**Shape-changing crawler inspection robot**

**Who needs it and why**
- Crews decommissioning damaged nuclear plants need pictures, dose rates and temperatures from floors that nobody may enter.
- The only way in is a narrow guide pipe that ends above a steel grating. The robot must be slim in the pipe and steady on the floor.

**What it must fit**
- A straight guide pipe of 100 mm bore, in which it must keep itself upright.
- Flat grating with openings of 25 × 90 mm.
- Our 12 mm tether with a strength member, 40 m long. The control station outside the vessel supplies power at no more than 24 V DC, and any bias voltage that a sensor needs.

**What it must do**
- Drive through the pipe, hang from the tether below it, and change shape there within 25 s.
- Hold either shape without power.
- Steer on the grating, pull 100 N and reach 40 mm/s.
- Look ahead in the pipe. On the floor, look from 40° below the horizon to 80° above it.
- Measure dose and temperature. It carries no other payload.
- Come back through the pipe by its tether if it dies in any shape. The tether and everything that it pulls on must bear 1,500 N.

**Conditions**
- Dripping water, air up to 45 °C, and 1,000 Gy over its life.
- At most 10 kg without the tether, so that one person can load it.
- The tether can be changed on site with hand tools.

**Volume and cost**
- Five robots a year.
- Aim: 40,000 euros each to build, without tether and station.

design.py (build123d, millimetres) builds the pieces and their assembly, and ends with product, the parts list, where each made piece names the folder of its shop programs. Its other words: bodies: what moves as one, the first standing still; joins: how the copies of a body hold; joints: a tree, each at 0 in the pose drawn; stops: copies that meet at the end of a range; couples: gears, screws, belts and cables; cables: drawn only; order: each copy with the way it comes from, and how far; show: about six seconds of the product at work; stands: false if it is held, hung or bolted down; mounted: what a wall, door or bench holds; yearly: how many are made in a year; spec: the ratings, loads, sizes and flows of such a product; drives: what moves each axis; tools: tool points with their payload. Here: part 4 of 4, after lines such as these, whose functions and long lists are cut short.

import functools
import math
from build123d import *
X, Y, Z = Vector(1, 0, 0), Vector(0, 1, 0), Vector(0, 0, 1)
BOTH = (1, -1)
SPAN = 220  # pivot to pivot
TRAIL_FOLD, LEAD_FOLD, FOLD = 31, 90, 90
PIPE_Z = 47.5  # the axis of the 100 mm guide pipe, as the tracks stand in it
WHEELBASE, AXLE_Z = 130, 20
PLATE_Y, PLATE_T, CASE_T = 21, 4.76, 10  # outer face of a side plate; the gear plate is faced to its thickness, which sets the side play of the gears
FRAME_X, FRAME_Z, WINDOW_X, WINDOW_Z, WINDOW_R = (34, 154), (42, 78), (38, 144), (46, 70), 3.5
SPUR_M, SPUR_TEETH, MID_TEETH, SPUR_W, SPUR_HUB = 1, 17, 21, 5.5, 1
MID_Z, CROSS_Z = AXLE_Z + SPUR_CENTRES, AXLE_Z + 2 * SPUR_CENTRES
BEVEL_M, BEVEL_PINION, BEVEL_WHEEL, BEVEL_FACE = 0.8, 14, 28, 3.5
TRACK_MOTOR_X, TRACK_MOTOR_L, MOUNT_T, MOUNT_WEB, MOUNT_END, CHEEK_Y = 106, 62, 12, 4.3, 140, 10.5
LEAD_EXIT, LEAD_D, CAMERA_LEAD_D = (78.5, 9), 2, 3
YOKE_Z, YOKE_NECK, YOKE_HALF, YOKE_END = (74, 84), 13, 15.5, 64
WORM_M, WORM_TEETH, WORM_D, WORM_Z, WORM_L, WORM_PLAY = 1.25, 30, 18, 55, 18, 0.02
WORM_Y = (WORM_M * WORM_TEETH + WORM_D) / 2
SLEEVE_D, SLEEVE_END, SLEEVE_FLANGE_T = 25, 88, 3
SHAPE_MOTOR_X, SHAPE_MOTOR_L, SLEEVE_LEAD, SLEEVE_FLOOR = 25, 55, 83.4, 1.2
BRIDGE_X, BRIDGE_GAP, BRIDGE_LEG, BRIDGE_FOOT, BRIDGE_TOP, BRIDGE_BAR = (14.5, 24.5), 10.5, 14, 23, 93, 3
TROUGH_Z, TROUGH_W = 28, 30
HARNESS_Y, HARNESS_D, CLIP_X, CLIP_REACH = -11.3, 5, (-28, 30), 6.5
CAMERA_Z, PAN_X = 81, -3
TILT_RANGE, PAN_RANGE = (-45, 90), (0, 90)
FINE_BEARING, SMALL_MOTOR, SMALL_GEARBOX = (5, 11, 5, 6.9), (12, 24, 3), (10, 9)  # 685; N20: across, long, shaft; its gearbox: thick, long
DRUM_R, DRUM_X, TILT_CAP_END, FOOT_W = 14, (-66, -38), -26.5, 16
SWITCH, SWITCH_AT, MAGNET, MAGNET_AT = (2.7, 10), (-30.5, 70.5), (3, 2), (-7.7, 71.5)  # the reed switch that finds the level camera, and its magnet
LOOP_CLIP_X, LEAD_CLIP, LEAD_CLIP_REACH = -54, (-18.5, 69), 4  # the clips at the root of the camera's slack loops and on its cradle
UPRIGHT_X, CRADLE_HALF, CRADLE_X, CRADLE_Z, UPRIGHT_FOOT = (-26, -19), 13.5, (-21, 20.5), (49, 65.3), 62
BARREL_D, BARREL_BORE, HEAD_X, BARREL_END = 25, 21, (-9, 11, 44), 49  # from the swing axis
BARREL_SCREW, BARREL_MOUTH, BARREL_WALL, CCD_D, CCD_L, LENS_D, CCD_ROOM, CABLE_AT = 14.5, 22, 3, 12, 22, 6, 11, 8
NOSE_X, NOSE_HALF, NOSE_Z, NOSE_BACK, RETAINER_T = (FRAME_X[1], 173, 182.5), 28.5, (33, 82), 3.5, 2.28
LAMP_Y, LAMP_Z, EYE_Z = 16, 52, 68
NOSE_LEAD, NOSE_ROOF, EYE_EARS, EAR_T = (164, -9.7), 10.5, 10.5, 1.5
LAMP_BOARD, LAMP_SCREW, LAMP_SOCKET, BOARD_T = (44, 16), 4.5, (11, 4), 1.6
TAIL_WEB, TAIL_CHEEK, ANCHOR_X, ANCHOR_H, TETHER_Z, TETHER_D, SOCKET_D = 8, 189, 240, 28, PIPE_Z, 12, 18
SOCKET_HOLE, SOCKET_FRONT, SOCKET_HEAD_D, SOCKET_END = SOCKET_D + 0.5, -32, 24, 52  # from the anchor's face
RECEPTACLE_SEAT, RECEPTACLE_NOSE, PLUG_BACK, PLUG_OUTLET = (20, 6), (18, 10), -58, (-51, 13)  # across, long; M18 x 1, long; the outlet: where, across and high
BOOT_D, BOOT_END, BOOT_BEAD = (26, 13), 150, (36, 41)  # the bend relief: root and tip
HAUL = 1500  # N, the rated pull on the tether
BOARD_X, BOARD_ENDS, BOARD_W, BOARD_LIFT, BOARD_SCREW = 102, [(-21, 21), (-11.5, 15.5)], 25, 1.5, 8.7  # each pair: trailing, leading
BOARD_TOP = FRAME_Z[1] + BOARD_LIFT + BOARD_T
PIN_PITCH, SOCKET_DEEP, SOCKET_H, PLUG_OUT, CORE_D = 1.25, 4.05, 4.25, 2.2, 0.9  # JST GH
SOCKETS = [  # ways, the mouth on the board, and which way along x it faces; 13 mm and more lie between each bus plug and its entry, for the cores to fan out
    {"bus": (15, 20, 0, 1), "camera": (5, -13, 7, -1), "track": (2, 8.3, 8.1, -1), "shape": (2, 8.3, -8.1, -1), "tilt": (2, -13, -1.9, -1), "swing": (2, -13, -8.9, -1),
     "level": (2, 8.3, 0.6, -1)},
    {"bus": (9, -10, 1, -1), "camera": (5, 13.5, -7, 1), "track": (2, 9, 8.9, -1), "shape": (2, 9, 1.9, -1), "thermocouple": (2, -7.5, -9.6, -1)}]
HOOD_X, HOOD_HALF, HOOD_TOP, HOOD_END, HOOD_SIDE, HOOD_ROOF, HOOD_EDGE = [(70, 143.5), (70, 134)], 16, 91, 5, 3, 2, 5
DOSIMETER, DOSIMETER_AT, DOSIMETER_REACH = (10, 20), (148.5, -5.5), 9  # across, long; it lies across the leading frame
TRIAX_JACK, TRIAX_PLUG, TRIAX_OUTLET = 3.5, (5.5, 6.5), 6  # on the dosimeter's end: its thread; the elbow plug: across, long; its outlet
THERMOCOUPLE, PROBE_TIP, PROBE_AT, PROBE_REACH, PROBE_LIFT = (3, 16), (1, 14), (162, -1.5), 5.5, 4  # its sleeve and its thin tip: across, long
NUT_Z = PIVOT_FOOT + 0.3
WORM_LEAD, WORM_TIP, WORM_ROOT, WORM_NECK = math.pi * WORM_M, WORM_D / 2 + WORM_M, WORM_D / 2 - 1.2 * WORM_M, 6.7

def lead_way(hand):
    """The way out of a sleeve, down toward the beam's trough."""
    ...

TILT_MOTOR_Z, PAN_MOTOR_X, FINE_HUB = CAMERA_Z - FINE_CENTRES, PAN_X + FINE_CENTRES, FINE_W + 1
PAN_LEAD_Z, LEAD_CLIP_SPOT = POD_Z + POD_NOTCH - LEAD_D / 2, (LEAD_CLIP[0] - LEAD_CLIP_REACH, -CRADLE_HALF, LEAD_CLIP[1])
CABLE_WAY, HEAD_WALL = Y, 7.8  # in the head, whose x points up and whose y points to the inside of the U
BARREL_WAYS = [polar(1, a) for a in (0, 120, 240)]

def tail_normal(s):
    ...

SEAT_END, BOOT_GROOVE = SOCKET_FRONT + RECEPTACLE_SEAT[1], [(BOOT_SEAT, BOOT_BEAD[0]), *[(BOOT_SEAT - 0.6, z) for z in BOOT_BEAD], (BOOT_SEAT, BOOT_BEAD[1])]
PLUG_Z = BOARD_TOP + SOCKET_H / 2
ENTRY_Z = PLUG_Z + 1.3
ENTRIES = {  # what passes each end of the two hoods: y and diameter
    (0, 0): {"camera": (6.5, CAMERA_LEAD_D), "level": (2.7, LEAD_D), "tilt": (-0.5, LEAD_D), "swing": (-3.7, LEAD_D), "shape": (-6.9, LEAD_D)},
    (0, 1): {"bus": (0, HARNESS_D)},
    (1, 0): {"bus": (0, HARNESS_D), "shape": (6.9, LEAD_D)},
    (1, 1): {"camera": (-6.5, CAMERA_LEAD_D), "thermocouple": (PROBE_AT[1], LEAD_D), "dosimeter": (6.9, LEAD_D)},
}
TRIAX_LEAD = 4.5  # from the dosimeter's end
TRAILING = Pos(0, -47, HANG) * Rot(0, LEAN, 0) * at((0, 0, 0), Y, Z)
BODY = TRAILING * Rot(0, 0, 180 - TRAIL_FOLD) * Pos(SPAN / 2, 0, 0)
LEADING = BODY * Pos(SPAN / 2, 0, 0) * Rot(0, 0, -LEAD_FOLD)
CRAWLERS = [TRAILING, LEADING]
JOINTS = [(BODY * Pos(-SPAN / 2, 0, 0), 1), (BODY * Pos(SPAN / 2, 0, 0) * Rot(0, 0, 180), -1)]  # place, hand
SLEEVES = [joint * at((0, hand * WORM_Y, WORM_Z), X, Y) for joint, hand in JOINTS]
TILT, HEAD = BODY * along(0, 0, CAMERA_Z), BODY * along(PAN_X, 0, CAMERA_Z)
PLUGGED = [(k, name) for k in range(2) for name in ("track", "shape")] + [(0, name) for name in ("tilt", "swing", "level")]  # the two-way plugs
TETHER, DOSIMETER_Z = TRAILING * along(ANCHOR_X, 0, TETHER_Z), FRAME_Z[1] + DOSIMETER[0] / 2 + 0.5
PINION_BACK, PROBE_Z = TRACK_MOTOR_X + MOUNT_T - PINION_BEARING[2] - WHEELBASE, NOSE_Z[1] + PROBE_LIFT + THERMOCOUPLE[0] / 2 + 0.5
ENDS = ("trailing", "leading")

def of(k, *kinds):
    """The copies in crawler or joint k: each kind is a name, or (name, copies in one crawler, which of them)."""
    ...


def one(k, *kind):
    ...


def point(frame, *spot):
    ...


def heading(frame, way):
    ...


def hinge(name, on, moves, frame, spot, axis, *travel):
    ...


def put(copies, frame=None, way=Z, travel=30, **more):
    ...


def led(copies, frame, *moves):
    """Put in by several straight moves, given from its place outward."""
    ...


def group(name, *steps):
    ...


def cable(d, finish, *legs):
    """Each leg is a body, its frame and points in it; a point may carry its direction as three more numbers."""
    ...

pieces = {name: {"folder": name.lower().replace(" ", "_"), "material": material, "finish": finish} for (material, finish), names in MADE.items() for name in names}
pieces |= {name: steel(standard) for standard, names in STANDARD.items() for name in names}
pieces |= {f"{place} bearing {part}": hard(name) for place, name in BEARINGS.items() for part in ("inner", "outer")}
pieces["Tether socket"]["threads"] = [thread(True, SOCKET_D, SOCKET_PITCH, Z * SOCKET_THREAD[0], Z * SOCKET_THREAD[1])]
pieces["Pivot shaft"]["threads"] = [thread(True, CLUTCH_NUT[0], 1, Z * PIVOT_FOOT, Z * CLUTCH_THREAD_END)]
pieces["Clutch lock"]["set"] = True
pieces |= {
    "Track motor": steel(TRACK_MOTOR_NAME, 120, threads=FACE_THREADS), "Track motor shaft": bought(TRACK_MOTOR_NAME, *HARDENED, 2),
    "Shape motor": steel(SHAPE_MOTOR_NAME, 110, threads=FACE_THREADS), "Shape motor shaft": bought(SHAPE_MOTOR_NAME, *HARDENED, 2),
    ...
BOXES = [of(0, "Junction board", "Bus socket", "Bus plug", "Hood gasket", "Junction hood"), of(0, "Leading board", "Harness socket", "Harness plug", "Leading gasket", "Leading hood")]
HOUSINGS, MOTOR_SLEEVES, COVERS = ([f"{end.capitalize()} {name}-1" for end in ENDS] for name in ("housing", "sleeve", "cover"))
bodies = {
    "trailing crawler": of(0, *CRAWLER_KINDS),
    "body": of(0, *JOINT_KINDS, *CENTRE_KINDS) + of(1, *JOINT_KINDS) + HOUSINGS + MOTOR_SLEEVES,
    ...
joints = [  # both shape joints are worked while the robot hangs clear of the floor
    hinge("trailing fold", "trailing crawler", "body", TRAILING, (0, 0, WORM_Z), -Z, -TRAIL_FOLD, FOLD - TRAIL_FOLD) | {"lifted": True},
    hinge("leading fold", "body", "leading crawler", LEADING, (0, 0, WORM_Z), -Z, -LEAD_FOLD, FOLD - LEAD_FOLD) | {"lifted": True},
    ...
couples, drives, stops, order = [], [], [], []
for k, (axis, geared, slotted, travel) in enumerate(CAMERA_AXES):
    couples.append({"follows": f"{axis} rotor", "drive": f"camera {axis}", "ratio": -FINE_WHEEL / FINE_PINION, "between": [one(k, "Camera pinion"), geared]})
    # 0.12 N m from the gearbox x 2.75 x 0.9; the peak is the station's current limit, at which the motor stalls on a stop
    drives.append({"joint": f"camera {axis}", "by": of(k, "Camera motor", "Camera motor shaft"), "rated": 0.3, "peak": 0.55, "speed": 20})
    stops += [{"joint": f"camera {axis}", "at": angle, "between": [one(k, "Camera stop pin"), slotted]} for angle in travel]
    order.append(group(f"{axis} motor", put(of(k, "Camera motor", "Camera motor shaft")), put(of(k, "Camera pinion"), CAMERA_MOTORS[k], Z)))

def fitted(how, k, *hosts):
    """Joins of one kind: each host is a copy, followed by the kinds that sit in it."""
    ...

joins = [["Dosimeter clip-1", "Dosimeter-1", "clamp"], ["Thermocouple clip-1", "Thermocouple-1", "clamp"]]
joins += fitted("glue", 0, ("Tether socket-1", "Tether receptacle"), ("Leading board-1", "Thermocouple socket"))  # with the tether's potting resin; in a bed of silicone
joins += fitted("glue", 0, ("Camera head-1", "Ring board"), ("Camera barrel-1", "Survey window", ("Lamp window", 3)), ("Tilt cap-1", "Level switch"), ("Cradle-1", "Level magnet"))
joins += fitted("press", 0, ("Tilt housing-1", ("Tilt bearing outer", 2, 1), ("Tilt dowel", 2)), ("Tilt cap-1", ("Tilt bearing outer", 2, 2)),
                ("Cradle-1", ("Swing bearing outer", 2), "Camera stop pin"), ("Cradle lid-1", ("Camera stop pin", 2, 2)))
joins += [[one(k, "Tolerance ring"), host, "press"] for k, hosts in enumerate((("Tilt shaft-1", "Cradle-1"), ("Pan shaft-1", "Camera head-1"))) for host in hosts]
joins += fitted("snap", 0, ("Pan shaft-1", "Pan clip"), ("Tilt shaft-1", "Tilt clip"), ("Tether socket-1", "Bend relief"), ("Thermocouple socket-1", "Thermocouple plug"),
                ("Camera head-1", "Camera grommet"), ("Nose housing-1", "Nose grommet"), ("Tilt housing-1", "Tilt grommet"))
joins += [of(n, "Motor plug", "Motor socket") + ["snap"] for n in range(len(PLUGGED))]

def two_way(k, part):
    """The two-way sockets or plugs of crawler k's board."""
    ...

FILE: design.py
for k, (end, C, (J, hand)) in enumerate(zip(ENDS, CRAWLERS, JOINTS)):
    crawler, housing, sleeve, (board, bus, bus_end, hood_gasket, _) = f"{end} crawler", HOUSINGS[k], MOTOR_SLEEVES[k], BOXES[k]
    headers = [bus, one(k, "Camera socket"), *two_way(k, "socket")]
    rings = lambda place, n=0: of(k, *[(f"{place} bearing {part}", *((2, n) if n else (1,))) for part in ("inner", "outer")])
    bodies |= {
        f"{end} drive pulley": of(k, "Track shaft", "Drive pulley", "Hub key", ("Shaft bearing inner", 2), ("Gear key", 3, 1), ("Spur gear", 2, 1), ("Shaft clip", 2, 1)),
        f"{end} cross shaft": of(k, "Cross shaft", "Bevel wheel", "Bevel shim", ("Cross bearing inner", 2), ("Gear key", 3, 2, 3), ("Spur gear", 2, 2), ("Shaft clip", 2, 2)),
        f"{end} mid gear": of(k, "Mid gear"),
        f"{end} track rotor": of(k, "Track motor shaft", "Bevel pinion", "Pinion bearing inner"),
        f"{end} idler": of(k, "Idler pulley", ("Idler bearing outer", 2)),
        f"{end} worm": of(k, "Worm", ("Worm bearing inner", 2), "Shape motor shaft"),
    }
    joints += [
        hinge(f"{end} track", crawler, f"{end} drive pulley", C, (WHEELBASE, 0, AXLE_Z), Y),
        hinge(f"{end} idler", crawler, f"{end} idler", C, (0, 0, AXLE_Z), Y),
        hinge(f"{end} mid gear", crawler, f"{end} mid gear", C, (WHEELBASE, PLATE_Y + 3, MID_Z), Y),
        hinge(f"{end} cross shaft", crawler, f"{end} cross shaft", C, (WHEELBASE, 0, CROSS_Z), Y),
        hinge(f"{end} track rotor", crawler, f"{end} track rotor", C, (TRACK_MOTOR_X, 0, CROSS_Z), X),
        hinge(f"{end} worm", "body", f"{end} worm", J, (0, hand * WORM_Y, WORM_Z), X),
    ]
    couples += [
        {"follows": f"{end} idler", "drive": f"{end} track", "between": of(k, "Idler pulley", "Drive pulley"), "belt": one(k, "Track")},
        {"follows": f"{end} mid gear", "drive": f"{end} track", "ratio": -SPUR_TEETH / MID_TEETH, "between": of(k, "Mid gear", ("Spur gear", 2, 1))},
        {"follows": f"{end} cross shaft", "drive": f"{end} mid gear", "ratio": -MID_TEETH / SPUR_TEETH, "between": of(k, ("Spur gear", 2, 2), "Mid gear")},
        {"follows": f"{end} track rotor", "drive": f"{end} cross shaft", "ratio": -BEVEL_WHEEL / BEVEL_PINION, "between": of(k, "Bevel pinion", "Bevel wheel")},
        {"follows": f"{end} worm", "drive": f"{end} fold", "ratio": WORM_TEETH, "between": of(k, "Worm", "Worm wheel")},
    ]
    drives += [  # each peak is the station's current limit
        # 10 W at 9000 rpm x 300 x 0.52 gives 1.65 N m; the rating is 78 N at 50 mm/s on the track
        {"joint": f"{end} track", "by": of(k, "Track motor", "Track motor shaft"), "rated": 1.25, "peak": 2.4, "speed": 180},
        # 12 W at 7200 rpm x 4500 x 0.23 gives 16.5 N m; it has no brake, but its worm, at a lead of 4 degrees, locks itself from a friction of 0.065
        {"joint": f"{end} fold", "by": of(k, "Shape motor", "Shape motor shaft"), "rated": 16, "peak": 18, "speed": 9, "brake": True},
    ]
    stops += [{"joint": f"{end} fold", "at": angle, "between": of(k, "Yoke", "Joint cap")} for angle in joints[k]["range"]]
    joins += fitted("press", k, (one(k, "Gear plate"), ("Shaft bearing outer", 2, 1), "Shaft seal", "Gear pin"), (one(k, "Plain plate"), ("Shaft bearing outer", 2, 2)),
                    (one(k, "Frame"), ("Plate dowel", 6, 1, 2, 4, 5), ("Yoke dowel", 2)), (one(k, "Track block"), ("Plate dowel", 6, 3, 6)),
                    (one(k, "Motor mount"), ("Mount dowel", 2)), (one(k, "Bevel pinion"), "Pinion bearing inner"), (one(k, "Idler pulley"), ("Idler bearing outer", 2)),
                    (one(k, "Track shaft"), "Hub key", ("Gear key", 3, 1)), (one(k, "Cross shaft"), ("Gear key", 3, 2, 3), ("Cross bearing inner", 2)),
                    (one(k, "Joint cap"), "Cap bearing outer", "Pivot seal"), (housing, "Pivot bearing outer", ("Worm bearing outer", 2), ("Wall dowel", 2)))
    joins += fitted("glue", k, (one(k, "Motor mount"), ("Cross bearing outer", 2), "Pinion bearing outer"))  # retaining compound, so that only one ring is pressed
    joins += fitted("snap", k, (one(k, "Track shaft"), ("Shaft clip", 2, 1)), (one(k, "Cross shaft"), ("Shaft clip", 2, 2)), (sleeve, "Sleeve grommet"),
                    (one(k, "Frame"), "Frame grommet"), (one(k, "Camera socket"), "Camera plug"))
    joins += [[bus_end, bus, "snap"], *[[header, board, "solder"] for header in headers]]
    joins += fitted("overmould", k, (one(k, "Track carcass"), "Track"))

    lug = lambda n, s: (put(of(k, ("Tension lug", 2, n)), C, s * Y), put(of(k, ("Lug screw", 4, 2 * n - 1, 2 * n)), C, -s * Y))
    order += [
        group(f"{end} gear plate", put(of(k, "Gear plate")), put(rings("Shaft", 1), C, -Y), put(of(k, "Gear pin"), C, -Y), put(of(k, "Shaft seal"), C, Y), *lug(1, 1)),
        group(f"{end} plain plate", put(of(k, "Plain plate")), put(rings("Shaft", 2), C, Y), *lug(2, -1)),
        group(f"{end} frame", put(of(k, "Frame")), put(of(k, ("Frame seal", 2, 1), ("Plate dowel", 6, 1, 2)), C, Y),
              put(of(k, ("Frame seal", 2, 2), ("Plate dowel", 6, 4, 5)), C, -Y), put(of(k, ("Yoke dowel", 2)), C, Z)),
        group(f"{end} block", put(of(k, "Track block")), put(of(k, ("Plate dowel", 6, 3)), C, Y), put(of(k, ("Plate dowel", 6, 6)), C, -Y), put(of(k, "Shoe"), C, -Z),
              put(of(k, ("Shoe screw", 4)), C, -Z)),
        group(f"{end} pulley", put(of(k, "Track shaft")), put(of(k, "Hub key"), C, Z), put(of(k, "Drive pulley"), C, -Y, 50)),
        group(f"{end} idler set", put(of(k, "Idler pulley")), put(rings("Idler", 2), C, -Y), put(of(k, "Idler axle"), C, Y, 50), put(rings("Idler", 1), C, Y),
              put(of(k, ("Idler spacer", 2, 1)), C, Y), put(of(k, ("Idler spacer", 2, 2)), C, -Y)),
        group(f"{end} track belt", put(of(k, "Track carcass")), put(of(k, "Track"), in_place="wound")),  # raw rubber is wound on the band, then pressed
        # the guide rib can't cross a mounted pulley: the slack loop is opened to a ring, and both loose pulleys are laid in with their grooves on the rib
        group(f"{end} track set", put(f"@{end} track belt"), led([f"@{end} pulley"], C, -40 * X, -60 * Y), led([f"@{end} idler set"], C, 40 * X, -60 * Y)),
        group(f"{end} keyed shaft", put(of(k, "Cross shaft")), put(of(k, ("Gear key", 3, 3)), C, Z)),
        group(f"{end} pinion", put(of(k, "Bevel pinion")), put(rings("Pinion"), C, -X)),
        group(f"{end} drive unit", put(of(k, "Motor mount")), led(rings("Cross", 1), C, 8 * Y, 30 * X), put(of(k, ("Mount dowel", 2)), C, Y),
              put(of(k, "Track motor", "Track motor shaft"), C, -X), put(of(k, ("Track motor screw", 3)), C, X, 40), put(f"@{end} pinion", C, X, 40),
              put(of(k, "Bevel wheel"), C, X), put(of(k, "Bevel shim"), C, X), put(f"@{end} keyed shaft", C, Y, 50),
              put(rings("Cross", 2), C, Y)),
        group(f"{end} gear case", put(of(k, "Gear case")), put(of(k, "Case seal"), C, -Y)),
        group(f"{end} board", put(board), put(headers, C, Z)),
        # The track goes in with both pulleys in it, from the plain side, and is changed so with the crawler left on its yoke. The idler then stands at the near end
        # of its slots, which leaves 6 mm of slack in the loop; the lower run needs 0.2 of it to sag past the shoe.
        group(f"{end} running gear", put(f"@{end} gear plate"), put(f"@{end} frame", C, -Y, 50), put(f"@{end} block", C, -Y, 50),
              put(of(k, ("Plate screw", 8, 1, 2, 3, 4), ("Block screw", 4, 1, 2)), C, Y), put(f"@{end} drive unit", C, -Y, 60),
              put(f"@{end} track set", C, -Y, 60), put(f"@{end} plain plate", C, -Y),
              put(of(k, ("Plate screw", 8, 5, 6, 7, 8), ("Block screw", 4, 3, 4)), C, -Y), led(of(k, ("Gear key", 3, 1, 2)), C, 1.5 * Z, 20 * Y),
              put(of(k, ("Spur gear", 2)), C, Y), put(of(k, "Mid gear"), C, Y), put(of(k, ("Shaft clip", 2)), C, -Z, 11), put(of(k, ("Jack screw", 2)), C, X),
              put(f"@{end} gear case", C, Y), put(of(k, ("Case screw", 5, 1, 2, 3)), C, Y), put(of(k, "Plain case"), C, -Y), put(of(k, ("Case screw", 5, 4, 5)), C, -Y),
              put(of(k, "Frame grommet"), C, Z), put(hood_gasket, C, Z), put(of(k, ("Board spacer", 2)), C, Z), put(f"@{end} board", C, Z),
              put(of(k, ("Board screw", 2)), C, Z)),
        # the nut is drawn up on the bench until the wheel slips at its torque, and the tab that then faces a flat is bent down on it
        group(f"{end} pivot", put(of(k, "Pivot shaft")), *[put(of(k, name), C, -Z) for name in ("Worm wheel", "Clutch plate", "Clutch spring", "Clutch lock")],
              put(of(k, "Clutch nut"), C, -Z, 10, lead=1, at=point(C, 0, 0, NUT_Z)), put(of(k, "Wheel shim"), C, Z)),
        group(f"{end} cap", put(of(k, "Joint cap")), put(rings("Cap"), C, -Z), put(of(k, "Pivot seal"), C, Z), put(of(k, "Cap seal"), C, -Z)),
        group(f"{end} shape motor", put(of(k, "Motor flange")), put(of(k, "Shape motor", "Shape motor shaft"), J, X), put(of(k, ("Shape motor screw", 3)), J, -X),
              put(of(k, "Flange seal"), J, -X), put(of(k, "Sleeve seal"), J, X, 60)),
        group(f"{end} sleeve", put(sleeve), put(of(k, "Sleeve grommet"), SLEEVES[k], lead_way(hand))),
        group(f"{end} gearbox", put(housing), put(rings("Worm", 1), J, X, 70), put(rings("Pivot"), J, Z, 40), put(f"@{end} pivot", J, Z, 40),
              put(of(k, "Worm"), J, X, 60, lead=WORM_LEAD, at=point(J, 0, hand * WORM_Y, WORM_Z)), put(rings("Worm", 2), J, X), put(of(k, "Worm shim"), J, X),
              put(f"@{end} cap", J, Z), put(of(k, "Cap screw", "Pad screw"), J, Z), put(f"@{end} shape motor", J, X), put(f"@{end} sleeve", J, X, 60),
              put(of(k, ("Sleeve screw", 3)), J, X), put(of(k, "Yoke"), J, Z), put(of(k, "Pivot washer"), J, Z), put(of(k, "Pivot screw"), J, Z),
              put(of(k, ("Wall dowel", 2)), J, X)),
    ]

fine_rings = lambda axis, n: [f"{axis} bearing inner-{n}", f"{axis} bearing outer-{n}"]
order += [
    group("barrel", put("Camera barrel-1"), put(of(0, "Survey window", ("Lamp window", 3)), HEAD, Z)),
    group("survey camera", put("Camera head-1"), put("Tolerance ring-2", HEAD, -X), put("Camera grommet-1", HEAD, CABLE_WAY), put("Barrel seal-1", HEAD, Z, 40),
          put("Survey CCD-1", HEAD, Z, 40), put("CCD screw-1", HEAD, -X), put("Ring board-1", HEAD, Z), put("Lens seal-1", HEAD, Z), put("@barrel", HEAD, Z, 50),
          *[put(f"Barrel screw-{n + 1}", HEAD, way) for n, way in enumerate(BARREL_WAYS)]),
    group("lid", put("Cradle lid-1"), put(["Camera stop pin-2", "Lid seal-1"], BODY, -Z)),
    group("gimbal", put("Cradle-1"), put(["Camera stop pin-1", "Level magnet-1", "Tolerance ring-1"], BODY, -X), put("Lead clip-1", BODY, -Y), put("Lead clip screw-1", BODY, -Y),
          put(fine_rings("Swing", 1), BODY, Z, 40), put(fine_rings("Swing", 2), BODY, -Z),
          put("@swing motor", BODY, Z, 60), put("Camera motor screw-2", BODY, -Y), put("Pan shaft-1", BODY, Z, 50), put("Pan clip-1", BODY, -Y),
          put("@lid", BODY, Z, 40), put(of(0, ("Lid screw", 4)), BODY, Z, 40), put("@survey camera", BODY, Z), put("Head screw-1", HEAD, -Z, 7)),
    group("tilt cap", put("Tilt cap-1"), put(fine_rings("Tilt", 2), BODY, -X), put("Level switch-1", BODY, -Y)),
    # The gimbal is pressed on by a fork on its upright, while the shaft stands on an anvil pin through the housing's back, so that no bearing takes the force.
    group("camera unit", put("Tilt housing-1"), put(fine_rings("Tilt", 1), BODY, X, 40), put(of(0, ("Tilt dowel", 2)), BODY, X), put("@tilt motor", BODY, X, 40),
          put("Camera motor screw-1", BODY, -Y), put("Tilt shaft-1", BODY, X, 40), put("@tilt cap", BODY, X), put(of(0, ("Tilt cap screw", 3)), BODY, X),
          put("@gimbal", BODY, X), put("Tilt clip-1", BODY, Z), put("Tilt grommet-1", BODY, -X), put("Harness clip-3", BODY, -Y), put("Harness clip screw-3", BODY, -Y)),
    group("centre", put("Beam-1"),
          *[step for k, (J, _) in enumerate(JOINTS) for step in (put(f"@{ENDS[k]} gearbox", J, -X, 70), put(of(k, ("Wall screw", 4)), J, X))],
          put("@camera unit", BODY, Z, 80), put(of(0, ("Tilt foot screw", 2)), BODY, -Z)),
    group("nose", put("Nose housing-1"), put(of(0, ("Nose screw seal", 4)), LEADING, -X), put("Nose grommet-1", LEADING, Z), put("Nose seal-1", LEADING, X)),
    group("bezel", put("Nose bezel-1"), put(of(0, ("Reflector", 2)), LEADING, X), put("Lamp board-1", LEADING, -X), put(of(0, ("Lamp board screw", 2)), LEADING, -X),
          put("Pipe CCD-1", LEADING, -X), put(of(0, ("Pipe CCD screw", 2)), LEADING, -X)),
    group("tail", put("Tail block-1"),
          *[put(of(k, kind), TRAILING, tail_normal(s)) for k, s in enumerate(BOTH) for kind in ("Tail plate", ("Tail base screw", 3))]),
    put("@trailing running gear"), put("@tail", TRAILING, X), put(of(0, ("Tail screw", 4)), TRAILING, X),
    put("@centre", TRAILING, Z, 80), put(of(0, ("Yoke screw", 4)), TRAILING, Z), put("@leading running gear", LEADING, -Z, 80), put(of(1, ("Yoke screw", 4)), LEADING, Z),
    group("dosimeter", put("Dosimeter-1"), put("Dosimeter clip-1", LEADING, Y)), put("@dosimeter", LEADING, Z), put("Sensor screw-1", LEADING, Z),
    put("@nose", LEADING, X), put(of(0, ("Nose screw", 4)), LEADING, X), put("@bezel", LEADING, X),
    put(of(0, ("Nose window seal", 3)), LEADING, X), put(of(0, ("Nose window", 3)), LEADING, X), put("Window retainer-1", LEADING, X),
    put(of(0, ("Bezel screw", 4)), LEADING, X), put("Thermocouple spacer-1", LEADING, Z), put("Thermocouple clip-1", LEADING, Z), put("Thermocouple-1", LEADING, X),
    put("Thermocouple screw-1", LEADING, Z),
]
# The harness and all leads are now laid in from above, with their plugs on: no clip, bridge, hood or fairing stands over their way yet.
order += [put("Thermocouple socket-1", LEADING, Z), led(["Dosimeter plug-1"], LEADING, 4 * Y, 20 * Z)]
for k, C in enumerate(CRAWLERS):
    plugs = {"bus": BOXES[k][2], "camera": one(k, "Camera plug"), **dict(zip([name for board, name in PLUGGED if board == k], two_way(k, "plug")))}
    plugs |= {"thermocouple": "Thermocouple plug-1"} if k else {}
    order += [led([plug for name, plug in plugs.items() if SOCKETS[k][name][3] == way], C, 3.6 * way * X, 20 * Z) for way in BOTH]
# each clip is opened, wrapped round the harness and screwed to the trough's rim
order += [led(of(0, ("Harness clip", 2)), BODY, 8 * Z, -30 * Y), put(of(0, ("Harness clip screw", 2)), BODY, Z), put("Tail fairing-1", TRAILING, Z),
          put(of(0, ("Fairing screw", 2)), TRAILING, Z)]
for k, (C, entries) in enumerate(zip(CRAWLERS, (("Body", "Tether"), ("Harness", "Nose")))):
    order += [put([f"{name} cable entry-1" for name in entries], C, Z), put(BOXES[k][4], C, Z),
              *[put(of(k, kind), C, Z) for kind in (("Hood screw", 4), "Guard bridge", ("Bridge screw", 2), "Guard plate", ("Guard screw", 2))],
              put(COVERS[k], C, Z, 70), put(of(k, ("Cover screw", 4, 1, 2)), C, Y), put(of(k, ("Cover screw", 4, 3, 4)), C, -Y)]
# The tether comes last, with its anchor, into the tail's open underside. It is changed there by four screws and the plug, which hangs on the harness until then.
order += [
    group("tether", put("Tether anchor-1"), put("Tether socket-1", TRAILING, -X, 60), put("Socket nut-1", TRAILING, X), put("Bend relief-1", TRAILING, X),
          put("Tether receptacle-1", TRAILING, -X)),
    put("@tether", TRAILING, -Z, 60), *[put(of(k, ("Tail tip screw", 2)), TRAILING, tail_normal(s)) for k, s in enumerate(BOTH)],
    led(["Tether plug-1"], TRAILING, -10 * X, -50 * Z),
]

# Supply: all rails come down the tether from the station outside the vessel, which is left out. It holds the six current-limited H-bridges, the lamp and camera
# supplies, the read-outs and a fuse for each pair. The robot has no mains, cell, encoder or driver; its frame is earthed by the tether's screen.
# The tether ends in the receptacle in its socket. From the tether plug the harness runs in two sheathed branches: one to the trailing board's bus plug (15 cores), the
# other to the leading board's (9 cores) and the two sensor plugs.
# Motor rails, behind the station's latching stop button, which cuts all six bridges and leaves lamps and cameras on:
#   24 V, 3 A: each crawler's track motor (0.75 A peak) and shape motor (0.7 A), by that crawler's board and their own leads
#   12 V, 0.6 A: tilt motor and swing motor (0.3 A peak each), by the trailing board and their own leads
# Lamp rail 12 V, 0.2 A, and camera rail 12 V, 0.2 A, with a screened video line each: survey CCD and ring board by the trailing board and the camera's cable;
#   pipe CCD and lamp board by the leading board and the nose cable, which forks in the nose into two small plugs.
# Level switch: a dry contact, by its own lead and the trailing board to an input of the station.
# Dosimeter: a guarded triaxial line, which also brings its 300 V bias at 1 uA at most. Thermocouple: type K extension wire, with its cold junction in the station.
#   Both have contacts of their own kind in the tether's connector and in their own plugs, and touch no track of a board.
OVER_Z, ABOVE_Z = (YOKE_Z[1] + BRIDGE_TOP - BRIDGE_BAR) / 2, BOARD_TOP + SOCKET_H + 1.4  # over the yoke; over the sockets
BRIDGE_AT, SLEEVE_AT = SPAN / 2 - sum(BRIDGE_X) / 2, SPAN / 2 - SLEEVE_LEAD
OUTLET_X, OUTLET_Z = ANCHOR_X + PLUG_OUTLET[0], TETHER_Z + PLUG_OUTLET[1]
TILT_MOTOR_BACK, LOOP_Y, BLACK_LEAD = DRUM_X[1] - SMALL_MOTOR[1], -DRUM_R - HARNESS_D / 2 - 0.5, "black rubber"


def in_crawler(k, *spots):
    return [f"{ENDS[k]} crawler", CRAWLERS[k], *spots]


def from_plug(k, name, aside=0):
    """Where a cable leaves its plug."""
    _, x, y, way = SOCKETS[k][name]
    return (BOARD_X + x + way * PLUG_OUT, y + aside, PLUG_Z, way, 0, 0)


def jacket_end(k, y=0, z=0):
    """Where a branch of the harness sheds its sheath, 2 mm inside its entry."""
    way = SOCKETS[k]["bus"][3]
    return (HOOD_X[k][1 - k] - way * (HOOD_END + 2), y, ENTRY_Z + z, -way, 0, 0)


def through_entry(k, end, name, rise=0):
    """Where a cable passes an end of the hood on its way out."""
    s = 2 * end - 1
    return (HOOD_X[k][end] - s * HOOD_END / 2, ENTRIES[k, end][name][0], ENTRY_Z, s, 0, rise)


def to_body(name, lane, *inside):
    """From the trailing board over the yoke and under the bridge; it bows outward past the pivot, which gives it slack for the whole fold."""
    return (in_crawler(0, from_plug(0, name), *inside, through_entry(0, 0, name, 0.1), (42, ENTRIES[0, 0][name][0] - 3.5, OVER_Z, -1, -0.4, 0)),
            ["body", BODY, (-BRIDGE_AT, lane, OVER_Z, 1, -0.25, 0)])


def to_sleeve(s):
    """Down behind the beam's wall, along its trough and up into a shape motor's sleeve."""
    way = lead_way(1)
    return ["body", BODY, (-s * 75, 8.5, 84), *[(-s * 68, 10.8, z, 0, 0, -1) for z in (72, 54)], (-s * 58, 11, 39), (-s * 38, 11, 36),
            *[(-s * SLEEVE_AT, WORM_Y + r * way.X, WORM_Z + r * way.Y, 0, -way.X, -way.Y) for r in (SLEEVE_D / 2 + 1, 6)]]


def backward(*spots):
    return [(*spot[:3], *(-v for v in spot[3:])) for spot in spots[::-1]]


def clipped(dy, dz):
    """Through the clip on the tilt housing."""
    return [(LOOP_CLIP_X + x, LOOP_Y + dy, CAMERA_Z + dz, 1, 0, 0) for x in (-3, 3)]


MOTOR_LEAD = [(TRACK_MOTOR_X - TRACK_MOTOR_L + 3, 10.6, 61, 1, 0.25, 0), (LEAD_EXIT[0] - 11, 12.5, 60, 1, 0, 0),
              *[(*LEAD_EXIT, z, 0, 0, 1) for z in (WINDOW_Z[1] + 1, FRAME_Z[1] - 1)], (77.7, 9, 82, 0, 0, 1), (84, 9, 88, 1, 0, 0)]

cables = [
    # tether
    cable(TETHER_D, "#8a5a28 plastic", in_crawler(0, *[(ANCHOR_X + x, 0, TETHER_Z, 1, 0, 0) for x in (SEAT_END, SOCKET_END, BOOT_END + 40)])),
    # harness: its short branch to the trailing board
    cable(HARNESS_D, BLACK_LEAD, in_crawler(0, (OUTLET_X, -2.8, OUTLET_Z, 0, 0, 1), (OUTLET_X - 24, -1.5, ENTRY_Z, -1, 0.08, 0), *backward(through_entry(0, 1, "bus")), jacket_end(0))),
    *[cable(CORE_D, BLACK_LEAD, in_crawler(k, jacket_end(k, 2 * side_of, -0.5), *backward(from_plug(k, "bus", side_of * PIN_PITCH * (SOCKETS[k]["bus"][0] - 1) / 2))))
      for k in range(2) for side_of in (-1, 0, 1)],
    # its long branch: beside the trailing hood, over both pivots with slack for the folds, and along the beam's trough
    cable(HARNESS_D, BLACK_LEAD,
          in_crawler(0, (OUTLET_X, 2.8, OUTLET_Z, 0, 0, 1), (181, 7, 76), (165, 15, 82), *[(x, 18.8, 82.5, -1, 0, 0) for x in (146, 80)],
                     (56, 12, OVER_Z + 1.5), (26, -2, OVER_Z + 3, -1, -0.25, 0)),
          ["body", BODY, (-BRIDGE_AT, -5.3, OVER_Z, 1, -0.4, 0), (-73.5, -14.5, 80.5), (-63, -18.5, 71.5), (-52.5, -19, 50.5), (-41.5, -13, 35),
           *[(x + t, HARNESS_Y, TROUGH_Z + 3, 1, 0, 0) for x, t in zip(CLIP_X, (-2, 2))], (47.5, -11.5, 37.5), (56.5, -11, 54), (62, -5.5, 73), (74.5, 0, 84.5),
           (BRIDGE_AT, 5, OVER_Z, 1, 0.1, 0)],
          in_crawler(1, (18, 9.5, OVER_Z, 1, 0.1, 0), (58.5, 0, OVER_Z, 1, 0, 0), *backward(through_entry(1, 0, "bus", 0.1)), jacket_end(1))),
    # survey camera; from the clip on, its loop is long enough for every swing and tilt, and it stays inside the guide pipe's circle
    cable(CAMERA_LEAD_D, BLACK_LEAD, *to_body("camera", -1.2),
          ["body", BODY, (-74.5, -12.5, 89.5), *clipped(-0.3, 1), (-33.5, -21, 84.5), (-26.5, -25, 79.5), (-23, -32.5, 56)],
          ["camera", BODY, (-9, -33, 49.5), (3.5, -32.5, 58), *[(PAN_X + CABLE_AT, -r, CAMERA_Z, 0, 1, 0) for r in (BARREL_D / 2 + 1, CCD_ROOM / 2 - 1)]]),
    # level switch, tilt motor, and swing motor with its loop between the two clips
    cable(LEAD_D, BLACK_LEAD, *to_body("level", 1.6, (95.5, 1.5, 86), (88, 2, 87)),
          ["body", BODY, (-73.5, -12, 85), *clipped(1, -1.1), (-39, -23, 77), (-33, -21, 72.5), (SWITCH_AT[0], -DRUM_R, SWITCH_AT[1], 0, 1, 0)]),
    cable(LEAD_D, BLACK_LEAD, *to_body("tilt", 3.8),
          ["body", BODY, (-72, 0, 84.5), (-69, 0, 72.5, 0, 0, -1), (TILT_MOTOR_BACK, 0, TILT_MOTOR_Z - 2, 1, 0, -0.2)]),
    cable(LEAD_D, BLACK_LEAD, *to_body("swing", 6),
          ["body", BODY, (-79, -0.5, 91), (-70, -16.5, 84.5), *clipped(-1, -1.1), (-38.5, -24.5, 83), (-32, -23.5, 87.5), (-19.5, -14.5, 88.5)],
          ["cradle", BODY, *[(LEAD_CLIP[0], -CRADLE_HALF - 1.5, LEAD_CLIP[1] + z, 0, 0, -1) for z in (3, -3)], (-17, -14.8, 50), (-11, -7, 39), (1, 0, PAN_LEAD_Z, 1, 0, 0),
           (PAN_MOTOR_X - 3, 0, PAN_LEAD_Z, 1, 0, 0)]),
    # nose cable with its forks to pipe camera and lamps; the lines of dosimeter and thermocouple, from where the harness sheds its sheath
    cable(CAMERA_LEAD_D, BLACK_LEAD, in_crawler(1, from_plug(1, "camera"), through_entry(1, 1, "camera", 0.1), (153.5, -6, 92, 1, -0.3, 0),
                                                *[(*NOSE_LEAD, z, 0, 0, -1) for z in (NOSE_Z[1] - 1, 66)])),
    cable(LEAD_D, BLACK_LEAD, in_crawler(1, (*NOSE_LEAD, 66, 0, 0, -1), (NOSE_LEAD[0], -12, 51.5), (NOSE_LEAD[0], -4.5, 46.5, 0, 1, 0), (NOSE_LEAD[0], 4.5, EYE_Z - 5.5, 0, 0, 1))),
    cable(LEAD_D, BLACK_LEAD, in_crawler(1, (*NOSE_LEAD, 66, 0, 0, -1), (161.5, -9, 57), (159, 0.5, 49.5, 0, 1, 0), (162, 7.5, 51),
                                         (NOSE_X[1] - BOARD_T, LAMP_SOCKET[0], LAMP_Z + LAMP_SOCKET[1], 1, 0.3, 0.2))),
    cable(LEAD_D, BLACK_LEAD, in_crawler(1, jacket_end(1, 0.5, 1.4), (89, -1, ABOVE_Z + 0.5, 1, 0, 0), (108, -1, ABOVE_Z + 0.5, 1, 0.2, 0), through_entry(1, 1, "dosimeter"),
                                         (DOSIMETER_AT[0] - TRIAX_OUTLET, DOSIMETER_AT[1] + DOSIMETER[1] / 2 + TRIAX_LEAD, DOSIMETER_Z, 1, 0, 0))),
    cable(LEAD_D, BLACK_LEAD, in_crawler(1, jacket_end(1, -1.4, 1), *backward(from_plug(1, "thermocouple")))),
    cable(LEAD_D, BLACK_LEAD, in_crawler(1, (BOARD_X + SOCKETS[1]["thermocouple"][1] + SOCKET_DEEP, SOCKETS[1]["thermocouple"][2], PLUG_Z + 0.5, 1, 0, 0.1),
                                         (110, -7, ABOVE_Z + 0.2, 1, 0.35, 0), through_entry(1, 1, "thermocouple"), (146, PROBE_AT[1], PROBE_Z + 2.2, 1, 0, 0.1),
                                         (PROBE_AT[0] - THERMOCOUPLE[1] / 2, PROBE_AT[1], PROBE_Z + 1, 1, 0, -0.5))),
    # track motors
    cable(LEAD_D, BLACK_LEAD, in_crawler(0, *MOTOR_LEAD, (94.5, 9, ABOVE_Z, 1, 0, 0), *backward(from_plug(0, "track")))),
    cable(LEAD_D, BLACK_LEAD, in_crawler(1, *MOTOR_LEAD, (94.5, 9, ABOVE_Z, 1, 0, -0.1), *backward(from_plug(1, "track")))),
    # shape motors
    cable(LEAD_D, BLACK_LEAD, *to_body("shape", 8.2, (92.5, -8, 86.5), (85.5, -8, 86.5)), to_sleeve(1)),
    cable(LEAD_D, BLACK_LEAD, in_crawler(1, from_plug(1, "shape"), (96, 3.5, ABOVE_Z + 0.2, -1, 0.15, 0), (87, 5, ABOVE_Z + 0.2), through_entry(1, 0, "shape"),
                                         (47, 11.5, OVER_Z, -1, 0, 0), (23.5, 14.5, OVER_Z, -1, 0.1, 0)),
          ["body", BODY, (BRIDGE_AT, 8.2, OVER_Z, -1, -0.2, 0)], to_sleeve(-1)),
]

product = {
    "name": "Shape-changing crawler inspection robot",
    "yearly": 5,
    "pieces": pieces, "bodies": bodies, "joins": joins, "joints": joints, "stops": stops, "couples": couples, "drives": drives, "cables": cables, "order": order,
    "tools": [{"on": "Camera barrel-1", "at": point(HEAD, 0, 0, BARREL_END), "payload_kg": 0}],
    "stands": False, "mounted": ["Tether socket-1"],  # nothing is bolted down: it hangs on its tether, and on a floor it stands on its tracks
    "spec": {"grams": 10000, "volts": 24, "loads": [  # the haul that straightens a dead robot: through the tail, and on through a yoke and its pivot
        {"on": "Frame-1", "newtons": HAUL, "way": heading(TRAILING, -X)},
        {"on": HOUSINGS[0], "newtons": HAUL, "way": heading(TRAILING, -X), "at": point(TRAILING, 0, 0, PIPE_Z)}]},
    "show": [
        {"move": {"trailing fold": -TRAIL_FOLD, "leading fold": -LEAD_FOLD, "trailing track": -180, "leading track": 180}, "seconds": 1.4},
        {"move": {"trailing track": -720, "leading track": 720}, "light": True, "seconds": 1, "steady": True},
        {"move": {"trailing fold": FOLD - TRAIL_FOLD, "leading fold": FOLD - LEAD_FOLD}, "seconds": 1.6},
        {"move": {"camera swing": PAN_RANGE[1], "trailing track": -1080, "leading track": 360}, "seconds": 0.8},
        {"move": {"camera tilt": TILT_RANGE[1], "trailing track": -1440, "leading track": 0}, "seconds": 0.9},
        {"move": {"camera tilt": TILT_RANGE[0], "trailing track": -1800, "leading track": -360}, "seconds": 1},
    ],
}
